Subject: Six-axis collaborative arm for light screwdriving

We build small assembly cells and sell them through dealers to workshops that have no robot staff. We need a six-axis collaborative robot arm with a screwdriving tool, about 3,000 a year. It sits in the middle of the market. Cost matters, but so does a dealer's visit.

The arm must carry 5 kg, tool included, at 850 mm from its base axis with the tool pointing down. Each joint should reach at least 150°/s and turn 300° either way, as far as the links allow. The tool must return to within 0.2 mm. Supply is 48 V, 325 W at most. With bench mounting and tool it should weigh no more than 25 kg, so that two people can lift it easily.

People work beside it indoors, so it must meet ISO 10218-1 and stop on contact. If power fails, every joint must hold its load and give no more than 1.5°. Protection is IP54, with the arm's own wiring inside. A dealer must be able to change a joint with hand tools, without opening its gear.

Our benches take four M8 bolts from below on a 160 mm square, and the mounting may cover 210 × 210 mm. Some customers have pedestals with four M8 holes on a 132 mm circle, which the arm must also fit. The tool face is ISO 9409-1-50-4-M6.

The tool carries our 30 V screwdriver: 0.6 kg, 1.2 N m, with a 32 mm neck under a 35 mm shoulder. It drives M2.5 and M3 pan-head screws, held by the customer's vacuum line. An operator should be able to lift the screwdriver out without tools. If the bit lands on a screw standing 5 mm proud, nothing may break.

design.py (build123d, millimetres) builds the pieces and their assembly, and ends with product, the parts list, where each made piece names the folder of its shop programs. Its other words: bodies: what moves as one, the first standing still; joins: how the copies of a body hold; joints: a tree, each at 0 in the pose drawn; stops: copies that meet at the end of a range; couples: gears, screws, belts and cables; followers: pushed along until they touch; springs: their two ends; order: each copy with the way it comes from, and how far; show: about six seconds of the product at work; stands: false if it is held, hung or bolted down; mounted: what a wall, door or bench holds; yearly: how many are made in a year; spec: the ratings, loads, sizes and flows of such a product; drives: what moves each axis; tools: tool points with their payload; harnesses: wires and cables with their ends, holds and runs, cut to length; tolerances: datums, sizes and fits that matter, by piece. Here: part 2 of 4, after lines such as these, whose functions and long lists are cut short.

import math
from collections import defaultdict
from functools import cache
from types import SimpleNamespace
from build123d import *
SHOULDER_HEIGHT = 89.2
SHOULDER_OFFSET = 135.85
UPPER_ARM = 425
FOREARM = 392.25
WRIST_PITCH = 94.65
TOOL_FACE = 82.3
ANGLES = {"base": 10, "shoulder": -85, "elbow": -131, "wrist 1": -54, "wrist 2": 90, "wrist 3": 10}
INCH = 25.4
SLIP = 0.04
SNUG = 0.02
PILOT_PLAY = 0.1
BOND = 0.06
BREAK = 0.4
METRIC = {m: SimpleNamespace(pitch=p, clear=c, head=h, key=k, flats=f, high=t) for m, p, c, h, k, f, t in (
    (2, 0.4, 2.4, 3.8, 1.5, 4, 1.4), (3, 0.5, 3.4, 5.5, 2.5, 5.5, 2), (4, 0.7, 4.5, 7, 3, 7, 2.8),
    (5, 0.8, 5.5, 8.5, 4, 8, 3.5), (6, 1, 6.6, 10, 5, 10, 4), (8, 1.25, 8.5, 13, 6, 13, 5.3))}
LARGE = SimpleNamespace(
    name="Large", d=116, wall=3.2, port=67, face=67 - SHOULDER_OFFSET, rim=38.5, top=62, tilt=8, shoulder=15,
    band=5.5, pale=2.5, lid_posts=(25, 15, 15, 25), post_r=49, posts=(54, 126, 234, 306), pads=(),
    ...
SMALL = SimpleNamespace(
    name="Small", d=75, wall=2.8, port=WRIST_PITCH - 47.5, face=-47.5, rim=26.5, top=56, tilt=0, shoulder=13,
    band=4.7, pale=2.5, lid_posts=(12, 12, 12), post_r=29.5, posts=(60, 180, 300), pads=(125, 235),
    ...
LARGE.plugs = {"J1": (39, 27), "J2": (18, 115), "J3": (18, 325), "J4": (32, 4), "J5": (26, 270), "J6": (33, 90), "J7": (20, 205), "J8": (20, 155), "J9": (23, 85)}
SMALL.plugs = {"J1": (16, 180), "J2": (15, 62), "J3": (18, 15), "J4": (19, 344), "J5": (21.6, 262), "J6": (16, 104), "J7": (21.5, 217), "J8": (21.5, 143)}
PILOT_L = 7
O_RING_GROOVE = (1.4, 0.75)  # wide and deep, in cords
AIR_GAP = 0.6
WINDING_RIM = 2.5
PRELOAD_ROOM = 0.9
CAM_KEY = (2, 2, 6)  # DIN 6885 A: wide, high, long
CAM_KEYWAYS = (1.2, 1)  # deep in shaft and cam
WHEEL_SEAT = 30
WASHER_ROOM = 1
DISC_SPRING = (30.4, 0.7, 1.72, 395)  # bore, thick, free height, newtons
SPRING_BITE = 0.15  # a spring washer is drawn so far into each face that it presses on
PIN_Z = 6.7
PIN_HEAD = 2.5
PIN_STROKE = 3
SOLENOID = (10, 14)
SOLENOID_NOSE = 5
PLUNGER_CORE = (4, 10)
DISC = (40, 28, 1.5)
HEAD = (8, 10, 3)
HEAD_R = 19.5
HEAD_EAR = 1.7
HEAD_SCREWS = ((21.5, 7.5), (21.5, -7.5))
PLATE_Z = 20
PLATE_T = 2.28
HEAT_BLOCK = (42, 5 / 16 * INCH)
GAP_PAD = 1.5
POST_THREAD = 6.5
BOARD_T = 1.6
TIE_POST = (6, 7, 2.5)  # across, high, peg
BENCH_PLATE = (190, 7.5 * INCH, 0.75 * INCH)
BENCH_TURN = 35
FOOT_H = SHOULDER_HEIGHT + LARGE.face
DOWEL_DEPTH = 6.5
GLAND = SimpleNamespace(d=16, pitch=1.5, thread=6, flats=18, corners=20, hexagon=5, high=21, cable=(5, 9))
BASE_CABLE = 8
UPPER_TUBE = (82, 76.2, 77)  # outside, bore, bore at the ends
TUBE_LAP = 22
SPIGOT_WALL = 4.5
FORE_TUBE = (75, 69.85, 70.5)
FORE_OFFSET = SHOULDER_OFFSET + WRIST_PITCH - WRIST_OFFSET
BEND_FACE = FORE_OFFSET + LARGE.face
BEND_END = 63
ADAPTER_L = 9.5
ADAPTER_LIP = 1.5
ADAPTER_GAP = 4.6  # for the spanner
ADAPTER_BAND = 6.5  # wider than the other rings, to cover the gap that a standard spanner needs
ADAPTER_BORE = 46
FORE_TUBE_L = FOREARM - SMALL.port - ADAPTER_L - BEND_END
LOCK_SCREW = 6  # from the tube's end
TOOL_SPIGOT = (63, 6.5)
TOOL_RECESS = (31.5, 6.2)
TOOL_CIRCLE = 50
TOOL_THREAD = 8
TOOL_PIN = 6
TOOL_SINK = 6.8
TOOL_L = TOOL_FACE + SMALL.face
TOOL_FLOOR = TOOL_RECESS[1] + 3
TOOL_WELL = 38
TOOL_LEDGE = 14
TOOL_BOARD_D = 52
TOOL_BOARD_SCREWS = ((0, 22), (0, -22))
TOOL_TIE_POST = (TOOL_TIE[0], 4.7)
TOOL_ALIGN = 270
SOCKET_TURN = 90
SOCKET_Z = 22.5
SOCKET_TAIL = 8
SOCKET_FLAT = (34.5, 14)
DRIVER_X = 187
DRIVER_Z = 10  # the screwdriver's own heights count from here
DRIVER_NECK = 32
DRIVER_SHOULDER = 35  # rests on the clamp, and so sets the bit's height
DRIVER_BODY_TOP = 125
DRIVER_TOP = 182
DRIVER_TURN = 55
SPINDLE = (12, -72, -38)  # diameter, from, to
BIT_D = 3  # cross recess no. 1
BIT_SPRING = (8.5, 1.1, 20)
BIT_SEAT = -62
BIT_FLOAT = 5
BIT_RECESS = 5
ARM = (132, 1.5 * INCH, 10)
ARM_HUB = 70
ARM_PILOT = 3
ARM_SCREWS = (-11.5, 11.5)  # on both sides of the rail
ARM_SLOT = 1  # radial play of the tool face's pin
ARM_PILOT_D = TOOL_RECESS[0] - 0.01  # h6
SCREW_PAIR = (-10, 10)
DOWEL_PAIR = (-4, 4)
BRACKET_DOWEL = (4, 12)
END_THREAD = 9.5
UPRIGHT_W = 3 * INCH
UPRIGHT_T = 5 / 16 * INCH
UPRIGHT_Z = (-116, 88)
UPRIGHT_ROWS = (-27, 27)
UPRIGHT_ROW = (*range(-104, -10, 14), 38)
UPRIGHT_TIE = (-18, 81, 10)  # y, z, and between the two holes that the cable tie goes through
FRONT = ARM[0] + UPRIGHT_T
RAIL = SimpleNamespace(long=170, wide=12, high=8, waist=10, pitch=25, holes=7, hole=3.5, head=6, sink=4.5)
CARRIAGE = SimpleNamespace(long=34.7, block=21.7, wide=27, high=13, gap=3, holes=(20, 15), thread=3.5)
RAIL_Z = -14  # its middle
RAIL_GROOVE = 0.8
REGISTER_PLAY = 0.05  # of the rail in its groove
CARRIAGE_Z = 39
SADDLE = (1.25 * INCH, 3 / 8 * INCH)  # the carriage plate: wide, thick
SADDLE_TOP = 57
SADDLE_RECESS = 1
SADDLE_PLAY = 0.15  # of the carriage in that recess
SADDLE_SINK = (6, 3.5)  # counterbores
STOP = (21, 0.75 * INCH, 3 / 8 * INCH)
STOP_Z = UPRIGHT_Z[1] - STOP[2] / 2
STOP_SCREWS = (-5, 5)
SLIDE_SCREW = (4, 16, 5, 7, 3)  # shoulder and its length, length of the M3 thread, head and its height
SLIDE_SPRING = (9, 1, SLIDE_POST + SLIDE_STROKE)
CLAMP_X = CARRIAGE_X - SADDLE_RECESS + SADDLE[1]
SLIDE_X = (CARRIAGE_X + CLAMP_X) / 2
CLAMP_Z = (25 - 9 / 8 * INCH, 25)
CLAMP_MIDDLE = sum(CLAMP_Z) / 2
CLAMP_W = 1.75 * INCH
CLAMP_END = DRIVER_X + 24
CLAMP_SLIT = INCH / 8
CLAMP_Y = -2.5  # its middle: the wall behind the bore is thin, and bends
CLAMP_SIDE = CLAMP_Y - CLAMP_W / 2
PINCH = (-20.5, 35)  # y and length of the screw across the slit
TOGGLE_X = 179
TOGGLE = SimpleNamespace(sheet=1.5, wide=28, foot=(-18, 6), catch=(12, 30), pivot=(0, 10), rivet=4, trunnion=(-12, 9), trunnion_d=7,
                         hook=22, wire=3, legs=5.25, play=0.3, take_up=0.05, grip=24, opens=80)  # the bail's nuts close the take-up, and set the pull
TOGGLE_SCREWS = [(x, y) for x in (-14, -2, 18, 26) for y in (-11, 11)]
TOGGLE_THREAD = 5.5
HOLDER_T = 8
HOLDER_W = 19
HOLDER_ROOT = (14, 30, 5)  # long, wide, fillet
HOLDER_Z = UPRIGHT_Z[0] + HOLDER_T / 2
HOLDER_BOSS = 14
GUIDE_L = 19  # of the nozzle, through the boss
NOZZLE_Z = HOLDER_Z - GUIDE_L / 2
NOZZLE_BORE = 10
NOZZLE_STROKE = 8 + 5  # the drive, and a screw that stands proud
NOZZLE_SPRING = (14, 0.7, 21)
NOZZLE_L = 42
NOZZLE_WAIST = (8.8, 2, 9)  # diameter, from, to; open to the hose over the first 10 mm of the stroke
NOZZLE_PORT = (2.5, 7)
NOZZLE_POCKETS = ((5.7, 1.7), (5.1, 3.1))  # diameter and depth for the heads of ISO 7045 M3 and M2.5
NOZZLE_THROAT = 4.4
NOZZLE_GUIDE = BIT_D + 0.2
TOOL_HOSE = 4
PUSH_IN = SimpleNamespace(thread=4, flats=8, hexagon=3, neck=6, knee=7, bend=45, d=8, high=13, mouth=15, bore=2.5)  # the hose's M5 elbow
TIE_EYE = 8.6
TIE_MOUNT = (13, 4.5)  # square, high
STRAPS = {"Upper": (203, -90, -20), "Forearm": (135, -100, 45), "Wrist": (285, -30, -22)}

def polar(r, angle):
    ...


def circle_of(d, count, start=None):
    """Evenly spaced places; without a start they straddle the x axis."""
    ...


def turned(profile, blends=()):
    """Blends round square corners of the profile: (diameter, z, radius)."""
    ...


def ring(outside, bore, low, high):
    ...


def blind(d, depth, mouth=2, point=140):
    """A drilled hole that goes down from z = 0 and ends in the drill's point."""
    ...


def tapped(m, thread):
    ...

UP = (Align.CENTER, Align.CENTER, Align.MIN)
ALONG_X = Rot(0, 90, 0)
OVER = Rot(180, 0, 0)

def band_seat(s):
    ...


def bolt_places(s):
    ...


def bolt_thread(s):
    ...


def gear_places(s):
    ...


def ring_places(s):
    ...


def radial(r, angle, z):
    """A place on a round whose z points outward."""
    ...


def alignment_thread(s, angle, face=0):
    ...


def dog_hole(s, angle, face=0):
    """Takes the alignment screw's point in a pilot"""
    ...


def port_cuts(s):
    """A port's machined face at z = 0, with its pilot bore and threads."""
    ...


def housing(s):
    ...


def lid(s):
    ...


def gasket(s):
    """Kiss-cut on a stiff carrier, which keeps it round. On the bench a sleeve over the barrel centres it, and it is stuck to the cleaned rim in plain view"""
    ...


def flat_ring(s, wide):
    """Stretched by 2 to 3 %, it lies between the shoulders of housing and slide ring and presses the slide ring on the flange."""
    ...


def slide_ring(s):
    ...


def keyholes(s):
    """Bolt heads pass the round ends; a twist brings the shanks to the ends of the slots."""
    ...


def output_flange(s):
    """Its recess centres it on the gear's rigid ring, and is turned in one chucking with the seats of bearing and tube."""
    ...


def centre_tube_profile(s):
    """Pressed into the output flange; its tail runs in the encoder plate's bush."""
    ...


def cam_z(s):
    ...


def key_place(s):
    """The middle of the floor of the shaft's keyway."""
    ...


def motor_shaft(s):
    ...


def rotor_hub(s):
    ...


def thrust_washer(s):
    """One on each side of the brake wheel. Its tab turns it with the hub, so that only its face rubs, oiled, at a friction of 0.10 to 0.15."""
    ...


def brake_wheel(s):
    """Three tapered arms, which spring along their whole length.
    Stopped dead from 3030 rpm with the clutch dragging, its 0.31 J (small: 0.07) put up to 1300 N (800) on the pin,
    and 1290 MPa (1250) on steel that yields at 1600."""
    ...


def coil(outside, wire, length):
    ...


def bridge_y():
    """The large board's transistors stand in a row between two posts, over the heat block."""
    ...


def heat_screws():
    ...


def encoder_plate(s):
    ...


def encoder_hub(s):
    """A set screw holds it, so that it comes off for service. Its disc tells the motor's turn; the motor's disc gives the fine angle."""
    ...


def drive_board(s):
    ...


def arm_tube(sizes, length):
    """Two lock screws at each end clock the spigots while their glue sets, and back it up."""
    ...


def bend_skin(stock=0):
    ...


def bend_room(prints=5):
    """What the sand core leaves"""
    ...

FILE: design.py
def make_elbow_bend():
    with BuildPart() as piece:
        add(bend_skin())
        add(bend_room(), mode=Mode.SUBTRACT)
        with Locations((0, 0, BEND_FACE)):
            add(port_cuts(LARGE), mode=Mode.SUBTRACT)
        with Locations((BEND_END + LOCK_SCREW, 0, 0)):
            Cylinder(2, FORE_TUBE[0], mode=Mode.SUBTRACT)
    return piece.part


def make_forearm_tube():
    return arm_tube(FORE_TUBE, FORE_TUBE_L)


def wrist_adapter_profile():
    s, spigot, end = SMALL, FORE_TUBE[2] - 2 * BOND, ADAPTER_L + TUBE_LAP
    gap, bore = s.flange + ADAPTER_GAP, FORE_TUBE[2] - 2 * SPIGOT_WALL
    return [(ADAPTER_BORE, -PILOT_L, 1), (s.pilot - PILOT_PLAY, -PILOT_L, BREAK), (s.pilot - PILOT_PLAY, 0), (s.d, 0, 0.3), (s.d, ADAPTER_LIP), (band_seat(s), ADAPTER_LIP), (band_seat(s), s.flange),
            (s.pilot, s.flange), (s.pilot, gap), (band_seat(s), gap), (band_seat(s), ADAPTER_LIP + ADAPTER_BAND), (s.d, ADAPTER_LIP + ADAPTER_BAND), (s.d, ADAPTER_L, 0.3),
            (spigot, ADAPTER_L), (spigot, end, 1), (bore, end, BREAK), (bore, ADAPTER_L + 2), (ADAPTER_BORE, ADAPTER_L + 2, 1)]


def make_wrist_adapter():
    with BuildPart() as piece:
        add(turned(wrist_adapter_profile()))
        extrude(keyholes(SMALL), amount=SMALL.flange, dir=(0, 0, 1), mode=Mode.SUBTRACT)
        with Locations((0, 0, ADAPTER_L + LOCK_SCREW)):
            Cylinder(2, SMALL.d, rotation=(0, 90, 0), mode=Mode.SUBTRACT)
        add(dog_hole(SMALL, SMALL.align), mode=Mode.SUBTRACT)
    return piece.part


# ---------------------------------------------------------------- tool flange

def tool_flange_profile():
    (spigot, step), (recess, deep) = TOOL_SPIGOT, TOOL_RECESS
    return [(0, deep), (recess, deep), (recess, 0, 0.8), (spigot, 0, 0.6), (spigot, step), (SMALL.d, step, 1.2), (SMALL.d, TOOL_L, 0.3),
            (SMALL.pilot, TOOL_L, BREAK), (SMALL.pilot, TOOL_LEDGE), (TOOL_WELL, TOOL_LEDGE), (TOOL_WELL, TOOL_FLOOR), (0, TOOL_FLOOR)]


def make_tool_flange():
    with BuildPart() as piece:
        add(turned(tool_flange_profile()))
        with Locations(*circle_of(TOOL_CIRCLE, 4)):
            add(tapped(6, TOOL_THREAD), rotation=(180, 0, 0), mode=Mode.SUBTRACT)
        with Locations((TOOL_CIRCLE / 2, 0)):
            add(blind(TOOL_PIN, DOWEL_DEPTH), rotation=(180, 0, 0), mode=Mode.SUBTRACT)
        with Locations(*[(x, y, TOOL_L) for x, y in bolt_places(SMALL)]):
            add(tapped(SMALL.m, bolt_thread(SMALL)), mode=Mode.SUBTRACT)
        with Locations(*[(x, y, TOOL_LEDGE) for x, y in TOOL_BOARD_SCREWS]):
            add(tapped(3, POST_THREAD), mode=Mode.SUBTRACT)
        with Locations((SOCKET_FLAT[0], 0, SOCKET_Z)):
            Box(10, SMALL.d, SOCKET_FLAT[1], align=(Align.MIN, Align.CENTER, Align.CENTER), mode=Mode.SUBTRACT)
            Cylinder(4, 20, rotation=(0, 90, 0), mode=Mode.SUBTRACT)
        add(alignment_thread(SMALL, TOOL_ALIGN, TOOL_L), mode=Mode.SUBTRACT)
        with Locations(*circle_of(TOOL_CIRCLE, 4), (TOOL_CIRCLE / 2, 0)):
            Cone(TOOL_SINK / 2, 0, TOOL_SINK / 2, align=UP, mode=Mode.SUBTRACT)
    return piece.part


def make_tool_board():
    with BuildPart() as piece:
        Cylinder(TOOL_BOARD_D / 2, BOARD_T, align=UP)
        with Locations(*TOOL_BOARD_SCREWS):
            Hole(1.6)
        with Locations(TOOL_TIE_POST):
            Hole(TIE_POST[2] / 2)
    return piece.part


# ---------------------------------------------------------------- screwdriving tool

def end_holes(x, z, way, m=4, pair=SCREW_PAIR, dowels=DOWEL_PAIR):
    """Two threads and two reamed holes in an end face that looks along way"""
    with BuildPart() as holes:
        with Locations(*[(x, y, z) for y in pair]):
            add(tapped(m, END_THREAD), rotation=(0, 90 * way, 0))
        for y in dowels:
            with Locations((x, y, z)):
                add(blind(BRACKET_DOWEL[0], DOWEL_DEPTH), rotation=(0, 90 * way, 0))
    return holes.part


def tool_arm_outline():
    with BuildSketch() as outline:
        Circle(ARM_HUB / 2)
        Rectangle(*ARM[:2], align=(Align.MIN, Align.CENTER))
        fillet([v for v in outline.vertices() if 0 < v.X < ARM_HUB / 2], 20)
    return outline.sketch


def make_tool_arm():
    with BuildPart() as piece:
        extrude(tool_arm_outline(), amount=-ARM[2])
        add(turned([(0, 0), (ARM_PILOT_D, 0), (ARM_PILOT_D, ARM_PILOT, BREAK), (0, ARM_PILOT)]))
        with Locations(*circle_of(TOOL_CIRCLE, 4)):
            Hole(METRIC[6].clear / 2)
        with BuildSketch():  # 6 H7 across
            with PolarLocations(TOOL_CIRCLE / 2, 1, SOCKET_TURN):
                SlotCenterToCenter(ARM_SLOT, TOOL_PIN)
        extrude(amount=-ARM[2], mode=Mode.SUBTRACT)
        add(end_holes(ARM[0], -ARM[2] / 2, 1, 5, ARM_SCREWS), mode=Mode.SUBTRACT)
    return piece.part


def rail_holes():
    return [RAIL_Z + RAIL.pitch * (k - RAIL.holes // 2) for k in range(RAIL.holes)]


def upright_holes():
    """Places (y, z) by diameter: the spare rows with the holder's screws and the cable tie, the arm's screws, the stop's."""
    tie_y, tie_z, apart = UPRIGHT_TIE
    key = (PINCH[0], CLAMP_MIDDLE)  # lets a hex key reach the clamp's pinch screw
    return {METRIC[4].clear: [*((y, z) for y in UPRIGHT_ROWS for z in UPRIGHT_ROW), *((tie_y + side * apart / 2, tie_z) for side in (-1, 1)), *((y, HOLDER_Z) for y in SCREW_PAIR), key],
            METRIC[5].clear: [(y, -ARM[2] / 2) for y in ARM_SCREWS], METRIC[3].clear: [(y, STOP_Z) for y in STOP_SCREWS]}


def upright_dowels():
    return [(y, z) for z in (-ARM[2] / 2, HOLDER_Z) for y in DOWEL_PAIR]


def make_upright():
    """The groove lines the rail up with the nozzle holder's dowels."""
    with BuildPart() as piece:
        with BuildSketch(Plane.YZ.offset(ARM[0])):
            with Locations((0, sum(UPRIGHT_Z) / 2)):
                Rectangle(UPRIGHT_W, UPRIGHT_Z[1] - UPRIGHT_Z[0])
            for d, places in (*upright_holes().items(), (BRACKET_DOWEL[0], upright_dowels()), (3, [(0, z) for z in rail_holes()])):
                with Locations(*places):
                    Circle(d / 2, mode=Mode.SUBTRACT)
        extrude(amount=UPRIGHT_T)
        with BuildSketch(Plane.YZ.offset(FRONT)):
            with Locations((0, RAIL_Z)):
                SlotCenterToCenter(RAIL.long, RAIL.wide + REGISTER_PLAY, rotation=90)
        extrude(amount=-RAIL_GROOVE, mode=Mode.SUBTRACT)
    return piece.part


def carriage_holes():
    across, along = CARRIAGE.holes
    return [(y * across / 2, CARRIAGE_Z + z * along / 2) for y in (-1, 1) for z in (-1, 1)]


def make_carriage_plate():
    (wide, thick), low = SADDLE, CLAMP_Z[0]
    with BuildPart() as piece:
        with BuildSketch(Plane.XY.offset(low)):
            with Locations((CLAMP_X - thick, 0)):
                Rectangle(thick, wide, align=(Align.MIN, Align.CENTER))
                Rectangle(SADDLE_RECESS, CARRIAGE.wide + SADDLE_PLAY, align=(Align.MIN, Align.CENTER), mode=Mode.SUBTRACT)
        extrude(amount=SADDLE_TOP - low)
        with Locations(Plane.YZ.offset(CLAMP_X)):
            with Locations(*carriage_holes()):
                CounterBoreHole(METRIC[3].clear / 2, SADDLE_SINK[0] / 2, SADDLE_SINK[1])
            for d, pair in ((METRIC[4].clear, SCREW_PAIR), (BRACKET_DOWEL[0], DOWEL_PAIR)):
                with Locations(*[(y, CLAMP_MIDDLE) for y in pair]):
                    Hole(d / 2)
        with Locations((SLIDE_X, 0, SADDLE_TOP)):
            add(tapped(3, END_THREAD), mode=Mode.SUBTRACT)
    return piece.part


def make_slide_stop():
    """The carriage hangs from it by the shoulder screw, and the slide's spring bears on its underside"""
    with BuildPart() as piece:
        with Locations((FRONT, 0, STOP_Z)):
            Box(*STOP, align=(Align.MIN, Align.CENTER, Align.CENTER))
        with Locations((SLIDE_X, 0, STOP_Z)):
            Hole(METRIC[4].clear / 2)
        add(end_holes(FRONT, STOP_Z, -1, 3, STOP_SCREWS, ()), mode=Mode.SUBTRACT)
    return piece.part


def make_slide_spring():
    return coil(*SLIDE_SPRING)


def toggle_holes():
    return [(TOGGLE_X + x, CLAMP_SIDE, CLAMP_MIDDLE + y) for x, y in TOGGLE_SCREWS]


def make_driver_clamp():
    """A slit ring. Its screw is set once, to a grip that keeps the screwdriver from dropping; the toggle clamp draws it tight against the torque."""
    (low, high), (pinch_y, pinch) = CLAMP_Z, PINCH
    with BuildPart() as piece:
        with BuildSketch(Plane.XY.offset(low)):
            with Locations((CLAMP_X, CLAMP_Y)):
                Rectangle(CLAMP_END - CLAMP_X, CLAMP_W, align=(Align.MIN, Align.CENTER))
            with Locations((DRIVER_X, 0)):
                Circle(DRIVER_NECK / 2, mode=Mode.SUBTRACT)
                Rectangle(CLAMP_SLIT, CLAMP_W, align=(Align.CENTER, Align.MAX), mode=Mode.SUBTRACT)
        extrude(amount=high - low)
        add(end_holes(CLAMP_X, CLAMP_MIDDLE, -1), mode=Mode.SUBTRACT)
        with Locations((CLAMP_X, pinch_y, CLAMP_MIDDLE)):
            add(tapped(4, pinch + 1), rotation=(0, -90, 0), mode=Mode.SUBTRACT)
            Cylinder(METRIC[4].clear / 2, DRIVER_X - CLAMP_X, rotation=(0, 90, 0), align=UP, mode=Mode.SUBTRACT)
        with Locations(*toggle_holes()):
            add(tapped(3, TOGGLE_THREAD), rotation=(90, 0, 0), mode=Mode.SUBTRACT)
    return piece.part


def holder_outline():
    long, wide, blend = HOLDER_ROOT
    with BuildSketch() as outline:
        with Locations((FRONT, 0)):
            Rectangle(long, wide, align=(Align.MIN, Align.CENTER))
            Rectangle(DRIVER_X - FRONT, HOLDER_W, align=(Align.MIN, Align.CENTER))
        fillet(outline.vertices().sort_by_distance((FRONT + long, 0))[:2], blend)
        with Locations((DRIVER_X, 0)):
            RectangleRounded(HOLDER_W, HOLDER_W, blend)
    return outline.sketch


def make_nozzle_holder():
    with BuildPart() as piece:
        extrude(holder_outline(), amount=HOLDER_T / 2, both=True)
        with Locations((DRIVER_X, 0, 0)):
            Cylinder(HOLDER_BOSS / 2, GUIDE_L)
            Hole(NOZZLE_BORE / 2)
            Cylinder(2.5, HOLDER_W, rotation=(-90, 0, 0), align=UP, mode=Mode.SUBTRACT)
        add(end_holes(FRONT, 0, -1), mode=Mode.SUBTRACT)
    return piece.part


def nozzle_profile():
    """From the holder's underside. Each head has a pocket 0.1 wider than itself, which keeps the screw within 3 degrees, and its crown seals on the edge of the next bore.
    The vacuum enters at the waist; after the leaks at stem and bit 0.25 bar is left, and holds an M2.5 x 10 with 0.38 N, 70 times its weight"""
    stem, seat, (thin, *waist) = NOZZLE_BORE - 0.08, -NOZZLE_SPRING[2], NOZZLE_WAIST
    (wide, first), (narrow, second) = ((d, depth - NOZZLE_L) for d, depth in NOZZLE_POCKETS)
    return [(wide, -NOZZLE_L, 0.3), (10, -NOZZLE_L, 1), (10, seat - 3), (15, seat - 3, BREAK), (15, seat), (12, seat), (12, -NOZZLE_STROKE), (stem, -NOZZLE_STROKE),
            (stem, waist[0]), (thin, waist[0]), (thin, waist[1]), (stem, waist[1]), (stem, GUIDE_L), (8, GUIDE_L), (8, GUIDE_L + 1.1), (stem, GUIDE_L + 1.1),
            (stem, GUIDE_L + 3, BREAK), (NOZZLE_GUIDE, GUIDE_L + 3, 0.5), (NOZZLE_GUIDE, waist[1]), (NOZZLE_THROAT, waist[1]),
            (NOZZLE_THROAT, second), (narrow, second), (narrow, first), (wide, first)]


def make_nozzle():
    with BuildPart() as piece:
        add(turned(nozzle_profile()))
        with Locations((0, 0, NOZZLE_PORT[1])):
            Cylinder(NOZZLE_PORT[0] / 2, 2 * NOZZLE_BORE, rotation=(90, 0, 0), mode=Mode.SUBTRACT)
    return piece.part


def make_nozzle_spring():
    return coil(*NOZZLE_SPRING)


# ---------------------------------------------------------------- the pieces of each joint size

def make_large_housing():
    return housing(LARGE)


def make_large_lid():
    return lid(LARGE)


def make_large_lid_gasket():
    return gasket(LARGE)


def make_large_flat_ring():
    return flat_ring(LARGE, LARGE.band)


def make_large_slide_ring():
    return slide_ring(LARGE)


def make_large_output_flange():
    return output_flange(LARGE)


def make_large_centre_tube():
    return turned(centre_tube_profile(LARGE))


def make_large_motor_shaft():
    return motor_shaft(LARGE)


def make_large_rotor_hub():
    return rotor_hub(LARGE)


def make_large_thrust_washer():
    return thrust_washer(LARGE)


def make_large_brake_wheel():
    return brake_wheel(LARGE)


def make_large_encoder_plate():
    return encoder_plate(LARGE)


def make_large_encoder_hub():
    return encoder_hub(LARGE)


def make_large_drive_board():
    return drive_board(LARGE)


def make_small_housing():
    return housing(SMALL)


def make_small_lid():
    return lid(SMALL)


def make_small_lid_gasket():
    return gasket(SMALL)


def make_small_flat_ring():
    return flat_ring(SMALL, SMALL.band)


def make_small_slide_ring():
    return slide_ring(SMALL)


def make_small_output_flange():
    return output_flange(SMALL)


def make_small_centre_tube():
    return turned(centre_tube_profile(SMALL))


def make_small_motor_shaft():
    return motor_shaft(SMALL)


def make_small_rotor_hub():
    return rotor_hub(SMALL)


def make_small_thrust_washer():
    return thrust_washer(SMALL)


def make_small_brake_wheel():
    return brake_wheel(SMALL)


def make_small_encoder_plate():
    return encoder_plate(SMALL)


def make_small_encoder_hub():
    return encoder_hub(SMALL)


def make_small_drive_board():
    return drive_board(SMALL)


# ---------------------------------------------------------------- bought parts

def cap_screw(m, length):
    with BuildPart() as screw:
        add(turned([(0, -length), (m, -length, 0.12 * m), (m, 0), (METRIC[m].head, 0), (METRIC[m].head, m, 0.1 * m), (0, m)]))
        with BuildSketch(Plane.XY.offset(m)):
            RegularPolygon(METRIC[m].key / 2, 6, major_radius=False)
        extrude(amount=-0.55 * m, mode=Mode.SUBTRACT)
    return screw.part


def button_screw(m, length):
    with BuildPart() as screw:
        with BuildSketch(Plane.XZ):
            with BuildLine():
                side = Polyline((0.42 * m, 0.55 * m), (0, 0.55 * m), (0, -length), (0.38 * m, -length), (m / 2, 0.12 * m - length), (m / 2, 0), (0.95 * m, 0), (0.95 * m, 0.08 * m))
                RadiusArc(side @ 0, side @ 1, m)
            make_face()
        revolve(axis=Axis.Z)
        with BuildSketch(Plane.XY.offset(0.55 * m)):
            RegularPolygon(m / 3, 6, major_radius=False)
        extrude(amount=-0.35 * m, mode=Mode.SUBTRACT)
    return screw.part


def seam_bolt(s):
    with BuildPart() as screw:
        add(turned([(0, s.washer - s.bolt), (s.m, s.washer - s.bolt, 0.12 * s.m), (s.m, 0), (2 * s.m, 0), (2 * s.m, s.washer), (0, s.washer)]))
        with BuildSketch(Plane.XY.offset(s.washer)):
            RegularPolygon(METRIC[s.m].flats / 2, 6, major_radius=False)
        extrude(amount=METRIC[s.m].high)
    return screw.part


def set_screw(m, length, dog=None):
    point = [(dog[0], -length, 0.2), (dog[0], dog[1] - length), (m, dog[1] - length, 0.1 * m)] if dog else [(m, -length, 0.12 * m)]
    with BuildPart() as screw:
        add(turned([(0, -length), *point, (m, 0), (0, 0)]))
        with BuildSketch():
            RegularPolygon(m / 4, 6, major_radius=False)
        extrude(amount=-0.6 * m, mode=Mode.SUBTRACT)
    return screw.part


def make_lock_screw():
    return set_screw(4, 6)


def alignment_screw(s):
    return set_screw(s.align_m, s.align_screw, s.dog)


def standoff(length, stud):
    with BuildPart() as post:
        with BuildSketch():
            RegularPolygon(METRIC[3].flats / 2, 6, major_radius=False, rotation=30)
        extrude(amount=length)
        add(ring(3, 0, -stud, 0))
        add(ring(3, 0, length - POST_THREAD, length), mode=Mode.SUBTRACT)
    return post.part


def dowel(d, length):
    return turned([(0, 0), (d, 0, 0.5), (d, length, 0.5), (0, length)])


def bearing_inner(s):
    return ring(s.inner_ring, s.journal, 0, s.bearing_w)


def bearing_outer(s):
    seal, land, w = s.inner_ring + 0.1, s.bearing_d - 3.4, s.bearing_w
    return turned([(seal, 0.3), (land, 0.3), (land, 0), (s.bearing_d, 0), (s.bearing_d, w), (land, w), (land, w - 0.3), (seal, w - 0.3)])


def raceway(s, d):
    """The V in which the crossed rollers run."""
    middle, roller = (s.race + s.seat - s.brim) / 2, s.m
    return [(d, middle - roller), (d + 2 * roller, middle), (d, middle + roller)]


def outer_race(s):
    back, bore = s.seat - s.brim, s.race_d + 0.1
    with BuildPart() as race:
        add(turned([(bore, s.race), (s.gear_d - SLIP, s.race, 0.3), (s.gear_d - SLIP, back), (bore, back), *raceway(s, bore)[::-1]]))
        with Locations(*gear_places(s)):
            Cylinder(METRIC[s.m].clear / 2, 2 * s.d, mode=Mode.SUBTRACT)
    return race.part


def ring_back(s):
    return s.race - 0.3


def inner_race(s):
    back, bore = s.seat - s.brim - 1, s.teeth_d + 2
    with BuildPart() as race:
        add(turned([(bore, ring_back(s)), (s.race_d, ring_back(s)), *raceway(s, s.race_d), (s.race_d, back), (bore, back)]))
        with Locations(*[(x, y, ring_back(s)) for x, y in ring_places(s)]):
            Cylinder(s.m / 2, 2 * s.m, align=UP, mode=Mode.SUBTRACT)
    return race.part


def o_ring_groove(bore, cord, face, way):
    """The corners of a groove in a face, from the inside out."""
    (wide, deep), middle = (share * cord for share in O_RING_GROOVE), bore + cord
    return [(middle - wide, face), (middle - wide, face + way * deep), (middle + wide, face + way * deep), (middle + wide, face)]


def rigid_ring(s):
    with BuildPart() as spline:
        add(turned([(s.teeth_d + 0.1, s.ring), *o_ring_groove(*s.output_o_ring, s.ring, 1), (s.ring_d - SNUG, s.ring, BREAK),
                    (s.ring_d - SNUG, ring_back(s)), (s.teeth_d + 0.1, ring_back(s))]))
        with Locations(*ring_places(s)):
            Cylinder(METRIC[s.m].clear / 2, 2 * s.d, mode=Mode.SUBTRACT)
    return spline.part


def flexspline(s):
    back, bore, mouth = s.seat - s.brim, s.teeth_d - 1.4, cam_z(s)[0]
    with BuildPart() as hat:
        add(turned([(bore, mouth), (s.teeth_d, mouth), (s.teeth_d, back), (s.gear_d - SLIP, back), (s.gear_d - SLIP, s.seat, BREAK),
                    *o_ring_groove(*s.o_ring, s.seat, -1)[::-1], (s.o_ring[0] - 4, s.seat), (s.o_ring[0] - 4, back + 0.6), (bore, back + 0.6)]))
        with Locations(*gear_places(s)):
            Cylinder(METRIC[s.m].clear / 2, 2 * s.d, mode=Mode.SUBTRACT)
    return hat.part


def cam_screw_z(s):
    return cam_z(s)[0] + s.cam_m + 0.2


def wave_generator(s):
    """The solid cam ends at cam_d, inside its flexible bearing. That of size 14 has a wall of 3.3, too narrow for screws: it has a keyway."""
    (low, high), d = cam_z(s), s.teeth_d - 1.5
    race = 0.15 * (d - s.cam_d)
    bearing = [(s.cam_d, 0), (s.cam_d, 0.2), (s.cam_d + race, 0.2), (s.cam_d + race, 1), (d - race, 1), (d - race, 0.2), (d, 0.2)]
    with BuildPart() as cam:
        add(turned([(s.cam_bore, low), *[(across, low + deep) for across, deep in bearing], *[(across, high - deep) for across, deep in bearing[::-1]], (s.cam_bore, high, BREAK)]))
        if s.keyed:
            add(ring(s.inner_ring + 0.5, s.cam_bore, s.ring, low))
            with BuildSketch(Plane.XY.offset(s.ring)):
                Rectangle(s.cam_bore / 2 + CAM_KEYWAYS[1], CAM_KEY[0] + SNUG, align=(Align.MIN, Align.CENTER))
            extrude(amount=high - s.ring, mode=Mode.SUBTRACT)
        else:
            with Locations(*[(x, y, low) for x, y in circle_of(s.cam_circle, 4)]):
                Cylinder(METRIC[s.cam_m].clear / 2, s.cam_w, align=UP, mode=Mode.SUBTRACT)
                Cylinder(METRIC[s.cam_m].head / 2 + 0.15, cam_screw_z(s) - low, align=UP, mode=Mode.SUBTRACT)
    return cam.part


def make_cam_key():
    """The motor's peak of 0.42 N m presses its flank with 15 MPa."""
    wide, high, long = CAM_KEY
    with BuildPart() as key:
        with BuildSketch():
            SlotOverall(long, wide)
        extrude(amount=high)
    return key.part


def o_ring(bore, cord):
    with BuildPart() as seal:
        Torus((bore + cord) / 2, cord / 2)
    return seal.part


def lip_seal(s):
    bore, outside, w = s.seal
    return turned([(bore, 0.8), (bore + 1.2, 0), (bore + 2.8, 0), (bore + 2.8, w - 1.2), (outside - 2.4, w - 1.2), (outside - 2.4, 0), (outside, 0), (outside, w, BREAK), (bore + 1, w)])


def stator(s):
    low, high = s.stack
    with BuildPart() as stack:
        add(ring(s.stator_d, s.stator_bore, low, high))
        with Locations((0, 0, low)):
            with PolarLocations(s.stator_bore / 2, 18):
                Box(2.4, 1.2, high - low, align=UP, mode=Mode.SUBTRACT)
    return stack.part


def winding(s):
    outside, bore = s.stator_d - 2 * WINDING_RIM, s.stator_bore + 2.6
    return turned([(bore, 0), (outside, 0), (outside, s.winding, 1), (bore, s.winding, 1)])


def rotor(s):
    (low, high), outside = s.stack, s.stator_bore - 2 * AIR_GAP
    with BuildPart() as magnets:
        add(ring(outside, s.rotor_bore, low, high))
        with Locations((0, 0, low)):
            with PolarLocations(outside / 2, 12):
                Box(4, 0.6, high - low, align=UP, mode=Mode.SUBTRACT)
    return magnets.part


def wave_washer(bore, outside, room, thick, waves):
    """Drawn a little into both faces that it presses on."""
    steps, rise, middle = 12 * waves, (room - thick) / 2 + SPRING_BITE, (room - thick) / 2
    rims = [Edge.make_spline([(*polar(d / 2, 360 * k / steps), middle + rise * math.cos(waves * math.tau * k / steps)) for k in range(steps)], periodic=True)
            for d in (bore, outside)]
    with BuildPart() as washer:
        add(Solid.extrude(Face.make_surface_from_curves(*rims), (0, 0, thick)))
    return washer.part


def make_disc_spring():
    """Grips the large brake wheel between its thrust washers, opposite the circlip. It works on the flat of its curve: 370 to 400 N over 0.15 mm each way, so it needs no setting.
    It bears beside the bore, at a radius of 15.2, where the oiled wheel slips at 1.2 to 1.8 N m. That is 170 to 260 N m at the joint, where the loaded arm asks 114 and the gear bears 284 for a moment."""
    (bore, thick, *_), low, high = DISC_SPRING, -SPRING_BITE, WASHER_ROOM + SPRING_BITE
    return turned([(bore, high - thick), (LARGE.slip_d, low), (LARGE.slip_d, low + thick), (bore, high)])


def slip_washer(s):
    """Grips the small brake wheel. Oiled, it slips at 0.21 to 0.32 N m: 31 to 46 N m at the joint, which is rated 11, and whose gear bears 54 for a moment."""
    return wave_washer(WHEEL_SEAT + 0.3, s.slip_d, WASHER_ROOM, *s.slip_washer[:2])


def preload_washer(s):
    """Holds the shaft on its rear bearing against the gear's thrust of 120 N (small: 40), and takes up the tolerances in length."""
    return wave_washer(s.preload_bore, s.bearing_d - 0.5, PRELOAD_ROOM, *s.preload_washer[:2])


EXTERNAL_CIRCLIP_T = 1.5  # ring thickness
EXTERNAL_CIRCLIP_LUG = 5  # height of the lugs, across the ring
EXTERNAL_CIRCLIP_B = 3.5  # ring's width opposite the gap
EXTERNAL_CIRCLIP_HOLE = 2  # plier holes
EXTERNAL_CIRCLIP_WIDE = 4  # width of a lug, along the ring
EXTERNAL_CIRCLIP_GROOVE = 28.6  # groove diameter
EXTERNAL_CIRCLIP_GAP = 4.2  # gap between the lugs, fitted

def make_external_circlip_ring():
    inner = EXTERNAL_CIRCLIP_GROOVE / 2  # it sits on the groove's floor
    across = EXTERNAL_CIRCLIP_GAP / 2 + EXTERNAL_CIRCLIP_WIDE / 2  # from the middle to a plier hole
    with BuildPart() as ring:
        with BuildSketch() as flat:
            with Locations((0, 0.2 * EXTERNAL_CIRCLIP_B)):
                Circle(inner + 0.8 * EXTERNAL_CIRCLIP_B)  # off centre: the ring thins towards its lugs
            with Locations((-across, -0.6 * inner), (across, -0.6 * inner)):
                Rectangle(EXTERNAL_CIRCLIP_WIDE, inner + EXTERNAL_CIRCLIP_LUG, align=(Align.CENTER, Align.MAX))
            Circle(inner + EXTERNAL_CIRCLIP_LUG, mode=Mode.INTERSECT)
            Circle(inner, mode=Mode.SUBTRACT)
            Rectangle(EXTERNAL_CIRCLIP_GAP, inner + 2 * EXTERNAL_CIRCLIP_LUG, align=(Align.CENTER, Align.MAX), mode=Mode.SUBTRACT)
            fillet(flat.vertices(), 0.15 * EXTERNAL_CIRCLIP_B)
            down = math.sqrt((inner + EXTERNAL_CIRCLIP_LUG - EXTERNAL_CIRCLIP_HOLE) ** 2 - across**2)
            with Locations((-across, -down), (across, -down)):
                Circle(EXTERNAL_CIRCLIP_HOLE / 2, mode=Mode.SUBTRACT)  # for the pliers
        extrude(amount=EXTERNAL_CIRCLIP_T)
    return ring.part


def make_solenoid():
    (d, high), core = SOLENOID, PLUNGER_CORE
    return turned([(1.6, -PLATE_T), (SOLENOID_NOSE, -PLATE_T), (SOLENOID_NOSE, 0), (d, 0), (d, high, 0.5), (1.6, high),
                   (1.6, core[1] + PIN_STROKE), (4.1, core[1] + PIN_STROKE), (4.1, core[0]), (1.6, core[0])])


def make_solenoid_plunger():
    tip, (low, high), button = PIN_Z + PIN_HEAD - PLATE_Z - PLATE_T, PLUNGER_CORE, SOLENOID[1] + 0.5
    return turned([(0, tip), (1.5, tip), (1.5, low), (4, low), (4, high), (1.5, high), (1.5, button), (0, button)])


def make_encoder_disc():
    return ring(DISC[0], DISC[1], 0, DISC[2])


def make_read_head():
    with BuildPart() as head:
        with Locations((HEAD_R, 0)):
            Box(*HEAD, align=UP)
        with BuildSketch():
            with Locations((HEAD_SCREWS[0][0], 0)):
                SlotCenterToCenter(2 * HEAD_SCREWS[0][1], 4.6, rotation=90)
            with Locations(*HEAD_SCREWS):
                Circle(1.1, mode=Mode.SUBTRACT)
        extrude(amount=HEAD_EAR)
    return head.part


def tail_bush(s):
    """It centres the encoder plate on the tube before the standoffs are tightened."""
    bore, seat, rim = s.tube_seat + SNUG, s.tube_seat + 2, s.tube_seat + 5
    return turned([(bore, -1), (rim, -1), (rim, 0), (seat, 0), (seat, PLATE_T, 0.2), (bore, PLATE_T)])


def make_gap_pad():
    with BuildPart() as pad:
        Box(*HEAT_BLOCK, GAP_PAD, align=UP)
    return pad.part


def make_tie_post():
    d, high, peg = TIE_POST
    with BuildPart() as post:
        add(turned([(0, -BOARD_T - 2), (peg - 0.6, -BOARD_T - 2), (peg + 0.8, -BOARD_T), (peg - 0.1, -BOARD_T), (peg - 0.1, 0),
                    (d, 0), (d, high - 1), (d + 1, high - 1), (d + 1, high, BREAK), (0, high)]))
        Box(1, d, high, align=(Align.CENTER, Align.CENTER, Align.MAX), mode=Mode.SUBTRACT)
    return post.part


def make_gland():
    """M16 x 1.5, EN 62444. Body, dome nut and the seal that this has closed on the cable are one piece"""
    neck, nut, bore = GLAND.d - 1, GLAND.hexagon + 2, GLAND.cable[1] + 0.8
    with BuildPart() as gland:
        add(turned([(bore, -GLAND.thread), (GLAND.d, -GLAND.thread, 0.7), (GLAND.d, 0), (GLAND.corners, 0, 0.5), (GLAND.corners, GLAND.hexagon, 0.5), (neck, GLAND.hexagon),
                    (neck, nut), (GLAND.corners, nut, 0.5), (GLAND.corners, GLAND.high, 4), (BASE_CABLE, GLAND.high), (BASE_CABLE, GLAND.hexagon), (bore, GLAND.hexagon)]))
        with BuildSketch():
            RegularPolygon(GLAND.flats / 2, 6, major_radius=False, rotation=30)
        extrude(amount=2 * GLAND.high, both=True, mode=Mode.INTERSECT)
    return gland.part


def make_tool_socket():
    """M8 x 1, eight pins in a threaded sleeve, IEC 61076-2-104."""
    with BuildPart() as socket:
        add(turned([(0, -SOCKET_TAIL), (8, -SOCKET_TAIL), (8, 0), (10, 0), (10, 1.5, BREAK), (8, 1.5), (8, 7, BREAK), (6, 7), (6, 2), (0, 2)]))
        with BuildSketch(Plane.XY.offset(2)):
            with Locations((0, 0), *circle_of(3.9, 7)):
                Circle(0.3)
        extrude(amount=4.5)
    return socket.part


def make_driver_body():
    neck, shoulder, seat = DRIVER_NECK / 2, DRIVER_SHOULDER / 2, CLAMP_Z[1] - DRIVER_Z
    with BuildPart() as body:
        with BuildSketch(Plane.XZ):
            with BuildLine():
                Polyline((20.5, 122), (19.5, DRIVER_BODY_TOP), (0, DRIVER_BODY_TOP), (0, -37), (14.5, -37), (neck, -35), (neck, seat), (shoulder, seat), (shoulder, seat + 3))
                Spline((shoulder, seat + 3), (neck, 32), (18, 54), (21.5, 80), (21.5, 105), (20.5, 122), tangents=((-0.2, 1), (-0.1, 1)))
            make_face()
        revolve(axis=Axis.Z)
        with Locations(*[radial(18, DRIVER_TURN - 100, z) for z in (72, 117)]):  # pockets of the shells' screws
            Cylinder(2.2, 6, align=UP, mode=Mode.SUBTRACT)
        add(make_driver_switch(), mode=Mode.SUBTRACT)
        add(make_driver_pivot(), mode=Mode.SUBTRACT)
    return body.part


def make_driver_switch():
    with BuildPart() as slider:
        with BuildSketch(Plane(radial(19, DRIVER_TURN - 115, 100))):
            RectangleRounded(14, 8, 2)
        extrude(amount=3.5)
    return slider.part


def make_driver_pivot():
    """The pale block from which the trigger hangs."""
    with BuildPart() as block:
        with BuildSketch(Plane(radial(18, DRIVER_TURN, 98))):
            RectangleRounded(20, 14, 2)
        extrude(amount=14)
        fillet(block.faces().sort_by_distance((*polar(40, DRIVER_TURN), 98))[0].edges(), 1.5)
    return block.part


def make_driver_nose():
    bore, top = SPINDLE[0] + 0.1, SPINDLE[2] + 0.1
    return turned([(bore, -70), (22, -70, 2), (23, -37), (0, -37), (0, top), (bore, top)])


def make_driver_spindle():
    """The bit slides in it against a spring, and so follows a screw that runs ahead of the arm or behind it"""
    (d, low, high), room, seat = SPINDLE, BIT_SPRING[0] + 0.6, BIT_SEAT + BIT_SPRING[2]
    with BuildPart() as spindle:
        add(turned([(0, low), (d, low, BREAK), (d, high), (0, high)]))
        add(ring(room, 0, BIT_SEAT - 2, seat), mode=Mode.SUBTRACT)
        with BuildSketch(Plane.XY.offset(low)):
            RegularPolygon(INCH / 8 + SLIP, 6, major_radius=False)
        extrude(amount=BIT_SEAT - low, mode=Mode.SUBTRACT)
    return spindle.part


def make_driver_cap():
    return turned([(0, DRIVER_BODY_TOP), (30, DRIVER_BODY_TOP), (28, 158, 2), (19, 158), (16, DRIVER_TOP, 2), (0, DRIVER_TOP)])


def make_driver_trigger():
    with BuildPart() as lever:
        with BuildSketch(Plane.XZ):
            Polygon((21.8, 88), (25, 88), (25, 60), (23, 24), (19, 24), (21.8, 70), align=None)
        extrude(amount=7, both=True)
    return lever.part


def make_driver_bit():
    """With its quarter-inch hexagon shank, ISO 1173; bit and sliding holder are one piece"""
    tip, collar, tail = NOZZLE_Z - DRIVER_Z - NOZZLE_L + BIT_RECESS, BIT_SPRING[0] + 0.5, BIT_SEAT + BIT_SPRING[2] - BIT_FLOAT
    with BuildPart() as bit:
        add(turned([(0, tip), (1, tip), (BIT_D, tip + 2), (BIT_D, tail), (0, tail)]))
        add(ring(collar, 0, BIT_SEAT - 2, BIT_SEAT))
        with BuildSketch(Plane.XY.offset(BIT_SEAT)):
            RegularPolygon(INCH / 8, 6, major_radius=False)
        extrude(amount=-20)
    return bit.part


def rail_bar(length, play=0):
    """The rail's section with its two ball tracks, standing on x = 0 and drawn along z."""
    side, waist, high = RAIL.wide / 2 + play, RAIL.waist / 2 + play, RAIL.high
    with BuildPart() as bar:
        with BuildSketch():
            Polygon((0, 0), (high + play, 0), (high + play, side - BREAK), (high + play - BREAK, side), (0.8 * high, side), (0.68 * high, waist),
                    (0.58 * high, waist), (0.45 * high, side), (0, side), align=None)
            mirror(about=Plane.XZ)
        extrude(amount=length / 2, both=True)
    return bar.part


def make_rail():
    with BuildPart() as rail:
        add(rail_bar(RAIL.long))
        with Locations(Plane.YZ.offset(RAIL.high)):
            with GridLocations(0, RAIL.pitch, 1, RAIL.holes):
                CounterBoreHole(RAIL.hole / 2, RAIL.head / 2, RAIL.sink)
    return rail.part


def make_carriage():
    deep, outward = CARRIAGE.high - CARRIAGE.gap, (Align.MIN, Align.CENTER, Align.CENTER)
    with BuildPart() as carriage:
        with Locations((CARRIAGE.gap, 0, 0)):
            Box(deep, CARRIAGE.wide, CARRIAGE.block, align=outward)
            Box(deep - 0.5, CARRIAGE.wide - 1, CARRIAGE.long, align=outward)  # end caps
        add(rail_bar(CARRIAGE.long, SLIP), mode=Mode.SUBTRACT)
        with BuildSketch(Plane.YZ.offset(CARRIAGE.high)):
            with GridLocations(*CARRIAGE.holes, 2, 2):
                Circle(1.5)
        extrude(amount=-CARRIAGE.thread, mode=Mode.SUBTRACT)
    return carriage.part


def make_slide_screw():
    d, long, stud, head, high = SLIDE_SCREW
    with BuildPart() as screw:
        add(turned([(0, -stud), (3, -stud, BREAK), (3, 0), (d, 0), (d, long), (head, long), (head, long + high, BREAK), (0, long + high)]))
        with BuildSketch(Plane.XY.offset(long + high)):
            RegularPolygon(1, 6, major_radius=False)
        extrude(amount=-2, mode=Mode.SUBTRACT)
    return screw.part


def toggle_foot(start, end):
    with BuildPart() as foot:
        with BuildSketch():
            with Locations(((start + end) / 2, 0)):
                RectangleRounded(end - start, TOGGLE.wide, 2)
            with Locations(*TOGGLE_SCREWS):
                Circle(METRIC[3].clear / 2, mode=Mode.SUBTRACT)
        extrude(amount=TOGGLE.sheet)
    return foot.part


def make_toggle_base():
    """A foot with two cheeks and the lever's rivet."""
    sheet, (x, z) = TOGGLE.sheet, TOGGLE.pivot
    with BuildPart() as base:
        with BuildSketch(Plane.XZ) as cheek:
            Polygon((x - 7.5, sheet), (x + 6, sheet), (x + 5, z), (x - 5, z), align=None)
            with Locations((x, z)):
                Circle(5)
        extrude(amount=2 * sheet + 0.1, both=True)
        extrude(cheek.sketch, amount=sheet + 0.1, both=True, mode=Mode.SUBTRACT)
        add(toggle_foot(*TOGGLE.foot))
        with Locations((x, 0, z)):
            Cylinder(TOGGLE.rivet / 2, 4 * sheet + 1, rotation=(90, 0, 0))
    return base.part


def make_toggle_lever():
    """Its heel stops on the foot when it is shut, and its nose when it is open."""
    sheet, (x, z), grip = TOGGLE.sheet, TOGGLE.pivot, TOGGLE.grip
    ahead, above = polar((z - sheet) / math.sin(math.radians(60)), TOGGLE.opens - 60)
    with BuildPart() as lever:
        with BuildSketch(Plane.XZ) as side:
            Polygon((x, z - 5), (x + ahead, z + above), (x, z + 5), (-14, z + 5), (-30, grip + 4), (-68, grip + 4), (-68, grip - 4), (-33, grip - 4),
                    (-21, 10), (-17, sheet), (-12, sheet), align=None)
            fillet([v for v in side.vertices() if v.X < -13 and v.Y > sheet], 3)
            with Locations((x, z)):
                Circle(5)
                Circle(TOGGLE.rivet / 2 + SLIP, mode=Mode.SUBTRACT)
            with Locations(TOGGLE.trunnion):
                Circle(TOGGLE.trunnion_d / 2 + SLIP, mode=Mode.SUBTRACT)
        extrude(amount=sheet, both=True)
    return lever.part


def make_toggle_grip():
    with BuildPart() as grip:
        for x, wide, thick in ((-33, 15, 11), (-44, 17, 12), (-60, 16, 12), (-72, 12, 10), (-76, 5, 5)):
            with BuildSketch(Plane((x, 0, TOGGLE.grip), x_dir=(0, 1, 0), z_dir=(1, 0, 0))):
                Ellipse(wide / 2, thick / 2)
        loft()
        add(make_toggle_lever(), mode=Mode.SUBTRACT)
    return grip.part


def make_toggle_bail():
    """The U-bolt, its trunnion and the four nuts that set its pull are one piece"""
    (x, z), legs, d = TOGGLE.trunnion, TOGGLE.legs, TOGGLE.trunnion_d
    bend = TOGGLE.hook - legs
    with BuildPart() as bail:
        with BuildLine(Plane.XY.offset(z)):
            Line((x - 12, -legs), (bend, -legs))
            ThreePointArc((bend, -legs), (TOGGLE.hook, 0), (bend, legs))
            Line((bend, legs), (x - 12, legs))
        with BuildSketch(Plane.YZ.offset(x - 12)):
            with Locations((-legs, z)):
                Circle(TOGGLE.wire / 2)
        sweep()
        with Locations((x, 0, z)):
            Cylinder(d / 2, 2 * legs + 5, rotation=(90, 0, 0))
        for side in (-1, 1):
            with BuildSketch(Plane.YZ.offset(x + side * (d / 2 - 0.5))):
                with Locations((-legs, z), (legs, z)):
                    RegularPolygon(METRIC[3].flats / 2, 6, major_radius=False, rotation=30)
            extrude(amount=side * 2.4)
    return bail.part


def make_toggle_catch():
    (start, end), x, z, r = TOGGLE.catch, TOGGLE.hook, TOGGLE.trunnion[1], TOGGLE.wire / 2
    throat = x - TOGGLE.legs + math.sqrt((TOGGLE.legs - r) ** 2 - TOGGLE.sheet ** 2) - TOGGLE.take_up
    gape = r + TOGGLE.play
    with BuildPart() as catch:
        with BuildSketch(Plane.XZ) as hook:
            Polygon((start, 0), (end, 0), (end, z - gape), (throat, z - gape), (throat, z + gape), (x, z + 2 * gape), (x, z + 6), (start + 4, z + 6), align=None)
            fillet(hook.vertices().group_by(Axis.Y)[-1], 2)
        extrude(amount=TOGGLE.sheet, both=True)
        add(toggle_foot(start, end))
    return catch.part


def fitting_leg():
    return Pos(0, 0, PUSH_IN.knee) * Rot(PUSH_IN.bend, 0, 0)


def make_hose_fitting():
    p = PUSH_IN
    with BuildPart() as body:
        add(turned([(0, -p.thread), (5, -p.thread, 0.5), (5, 0), (p.neck, 0), (p.neck, p.knee), (0, p.knee)]))
        with BuildSketch():
            RegularPolygon(p.flats / 2, 6, major_radius=False)
        extrude(amount=p.hexagon)
        with Locations(fitting_leg()):
            add(turned([(0, -p.neck / 2), (p.d, -p.neck / 2, 1.5), (p.d, p.high, 0.6), (0, p.high)]))
            add(turned([(0, -1), (p.bore + 0.5, -1), (p.bore + 0.5, 2), (TOOL_HOSE + 0.2, 2), (TOOL_HOSE + 0.2, p.high - 6), (TOOL_HOSE + 2, p.high - 6),
                        (TOOL_HOSE + 2, p.high), (0, p.high)]), mode=Mode.SUBTRACT)
        add(ring(p.bore, 0, -p.thread, p.knee), mode=Mode.SUBTRACT)
    return body.part


def make_hose_fitting_collar():
    bore, sleeve, low, top = TOOL_HOSE + 0.2, TOOL_HOSE + 2, PUSH_IN.high - 4.5, PUSH_IN.mouth
    return turned([(bore, low), (sleeve, low), (sleeve, top - 1), (PUSH_IN.d, top - 1), (PUSH_IN.d, top, 0.3), (bore, top)])


def make_nozzle_clip():
    with BuildPart() as clip:
        add(ring(16, 8, 0, 1))
        Box(10, 6.5, 4, align=(Align.MIN, Align.CENTER, Align.CENTER), mode=Mode.SUBTRACT)
    return clip.part


def strap_tube(name):
    return (UPPER_TUBE if name == "Upper" else FORE_TUBE)[0]


def strap_eye(name):
    return Pos((strap_tube(name) + TIE_EYE) / 2 + 3, 0, 0) * Rot(STRAPS[name][2], 0, 0)


def cable_strap(name):
    d = strap_tube(name)
    with BuildPart() as strap:
        add(ring(d + 2.6, d, -2.4, 2.4))
        with Locations(ALONG_X):
            add(ring(4, 0, d / 2 + 0.5, d / 2 + 2.8))
        with Locations(strap_eye(name)):
            add(ring(TIE_EYE + 2.4, TIE_EYE - 0.1, -2.4, 2.4))
    return strap.part


def make_tie_mount():
    """A saddle for a wrist's barrel, with a bridge that takes a tie either way"""
    (side, high), r = TIE_MOUNT, SMALL.d / 2
    with BuildPart() as mount:
        with BuildSketch():
            RectangleRounded(side, side, 2)
        extrude(amount=1.5, both=True)
        Box(9, 9, high, align=UP)
        with Locations((0, 0, 1.5)):
            for turn in (0, 90):
                Box(side, 5, 1.6, rotation=(0, 0, turn), align=UP, mode=Mode.SUBTRACT)
        with Locations((0, 0, -r)):
            Cylinder(r, side, rotation=(0, 90, 0), mode=Mode.SUBTRACT)
    return mount.part


# ---------------------------------------------------------------- the axes

def frame(origin, x, z):
    return Location(Plane(origin, x_dir=x, z_dir=z))


def spin(angle):
    return Rot(0, 0, angle)


def at(place, x=0, y=0, z=0):
    return [round(v, 4) for v in (place * Pos(x, y, z)).position]


def way(place, x=0, y=0, z=0):
    return [round(v, 7) for v in (place * Pos(x, y, z)).position - place.position]


# J: a joint's housing; O: its output, on the same axis
BENCH = spin(BENCH_TURN)
FOOT = BENCH * Pos(0, 0, BENCH_PLATE[2])
O1 = FOOT * Pos(0, 0, SHOULDER_HEIGHT) * spin(180)
J1 = O1 * spin(ANGLES["base"])
O2 = J1 * frame((SHOULDER_OFFSET, 0, 0), (0, -1, 0), (1, 0, 0))
J2 = O2 * spin(ANGLES["shoulder"])
J3 = J2 * Pos(UPPER_ARM, 0, 0) * spin(180)
O3 = J3 * spin(ANGLES["elbow"] - 180)
FORE = O3 * Pos(0, 0, -FORE_OFFSET)
J4 = FORE * frame((FOREARM, 0, 0), (-1, 0, 0), (0, 0, -1))
O4 = J4 * spin(-ANGLES["wrist 1"])
J5 = O4 * frame((0, 0, -WRIST_PITCH), (0, 0, 1), (0, -1, 0))
O5 = J5 * spin(-ANGLES["wrist 2"])
J6 = O5 * frame((0, 0, -WRIST_PITCH), (0, 0, 1), (1, 0, 0))
O6 = J6 * spin(-ANGLES["wrist 3"])
TOOL = O6 * Pos(0, 0, -TOOL_FACE) * spin(180)
FLANGE = TOOL * spin(SOCKET_TURN)
DRIVER = TOOL * Pos(DRIVER_X, 0, DRIVER_Z)
NOZZLE = TOOL * Pos(DRIVER_X, 0, NOZZLE_Z)
HOSE_PORT = TOOL * Pos(DRIVER_X, HOLDER_W / 2, HOLDER_Z) * Rot(-90, 0, 0)
HOSE_LEG = HOSE_PORT * fitting_leg()
SLIDE = TOOL * Pos(SLIDE_X, 0, SADDLE_TOP)
LATCH = TOOL * frame((TOGGLE_X, CLAMP_SIDE, CLAMP_MIDDLE), (1, 0, 0), (0, -1, 0))

AXES = [SimpleNamespace(number=k + 1, name=name, size=s, housing=j, output=o, on=on, moves=moves, sense=1 if s is LARGE else -1,
                        case=moves if k < 2 else on, driven=on if k < 2 else moves)
        for k, (name, s, j, o, on, moves) in enumerate((
            ("base", LARGE, J1, O1, "foot", "shoulder link"), ("shoulder", LARGE, J2, O2, "shoulder link", "upper arm"),
            ("elbow", LARGE, J3, O3, "upper arm", "forearm"), ("wrist 1", SMALL, J4, O4, "forearm", "first wrist link"),
            ("wrist 2", SMALL, J5, O5, "first wrist link", "second wrist link"), ("wrist 3", SMALL, J6, O6, "second wrist link", "tool")))]


# ---------------------------------------------------------------- where each copy goes, and in which order

# Every screw, standoff and solenoid nose goes in with thread locker, and every dowel with retaining compound, which the joins leave out
# Seam bolts take 3 N m (M4) and 1.3 N m (M3); gear and output screws, class 12.9, take 4.5 and 2 N m (button heads 1.3); lid screws take 0.15 N m, and hub screws 0.05, which spares the thin tube.
# At a friction of 0.12 a seam then holds 270 N m (small: 65), the output screws 310 (70) and the gear's 340 (75): all more than the brake lets through.
# Each seam's alignment screw lets it close in one place only, and keeps its keyholes from turning back.

PLACES, BODIES, SCREWS = defaultdict(list), defaultdict(list), {}
JOINS, JOINTS, COUPLES, DRIVES, STOPS, SPRINGS, FOLLOWERS = ([] for _ in range(7))


def fit(piece, body, *places):
    """Enters copies of a piece in a body, and gives their names."""
    names = [f"{piece}-{len(PLACES[piece]) + k + 1}" for k in range(len(places))]
    PLACES[piece] += places
    BODIES[body] += names
    return names


def screws(piece, m, length, body, place, points, z, down=False):
    SCREWS[piece] = m, length
    return fit(piece, body, *[place * Pos(x, y, z) * (OVER if down else Pos()) for x, y in points])


def put(copies, source=None, travel=30, **more):
    return {"put": copies, **({"from": source, "travel": travel} if source else {}), **more}


def group(name, steps, source, travel, **more):
    return [{"group": name, "steps": steps}, put([f"@{name}"], source, travel, **more)]


def join(first, second, how):
    JOINS.extend([a, b, how] for a in first for b in second)


def port(a):
    return a.housing * Pos(a.size.port, 0, 0) * ALONG_X


def port_seam(a):
    return port(a) * spin(a.size.align)


# The face that each joint's output is bolted to, with x toward its alignment screw
for joint, seam_face in zip(AXES, (FOOT * Pos(0, 0, FOOT_H) * spin(LARGE.align), port_seam(AXES[0]), FORE * Pos(0, 0, BEND_FACE) * spin(LARGE.align),
                                   port_seam(AXES[4]), port_seam(AXES[5]), FLANGE * Pos(0, 0, TOOL_L) * spin(TOOL_ALIGN))):
    joint.seam = seam_face


def heat_block_steps(a):
    j, place = a.housing, a.housing * Pos(0, bridge_y(), PLATE_Z + PLATE_T)
    block, pad = fit("Heat block", a.case, place), fit("Gap pad", a.case, place * Pos(0, 0, HEAT_BLOCK[1]))
    join(pad, block, "glue")
    return [put(block, way(j, z=1)), put(screws("Heat block screw", 3, 8, a.case, j, heat_screws(), PLATE_Z, True), way(j, z=-1)), put(pad, way(j, z=1))]


def shaft_steps(a, motor, shaft, cam):
    """The shaft goes into the cam up to its collar. A keyed cam has a sliding fit, which leaves its bearing's play alone; retaining compound takes out the backlash."""
    s, j = a.size, a.housing
    if s.keyed:
        join(cam, shaft, "glue")
        return group(f"{a.name} shaft", [put(shaft), put(fit("Cam key", motor, j * key_place(s)), way(j, 1))], way(j, z=1), 60)
    return [put(shaft, way(j, z=1), 60),
            put(screws(f"{s.name} wave generator screw", s.cam_m, s.cam_screw, motor, j, circle_of(s.cam_circle, 4), cam_screw_z(s), True), way(j, z=-1))]
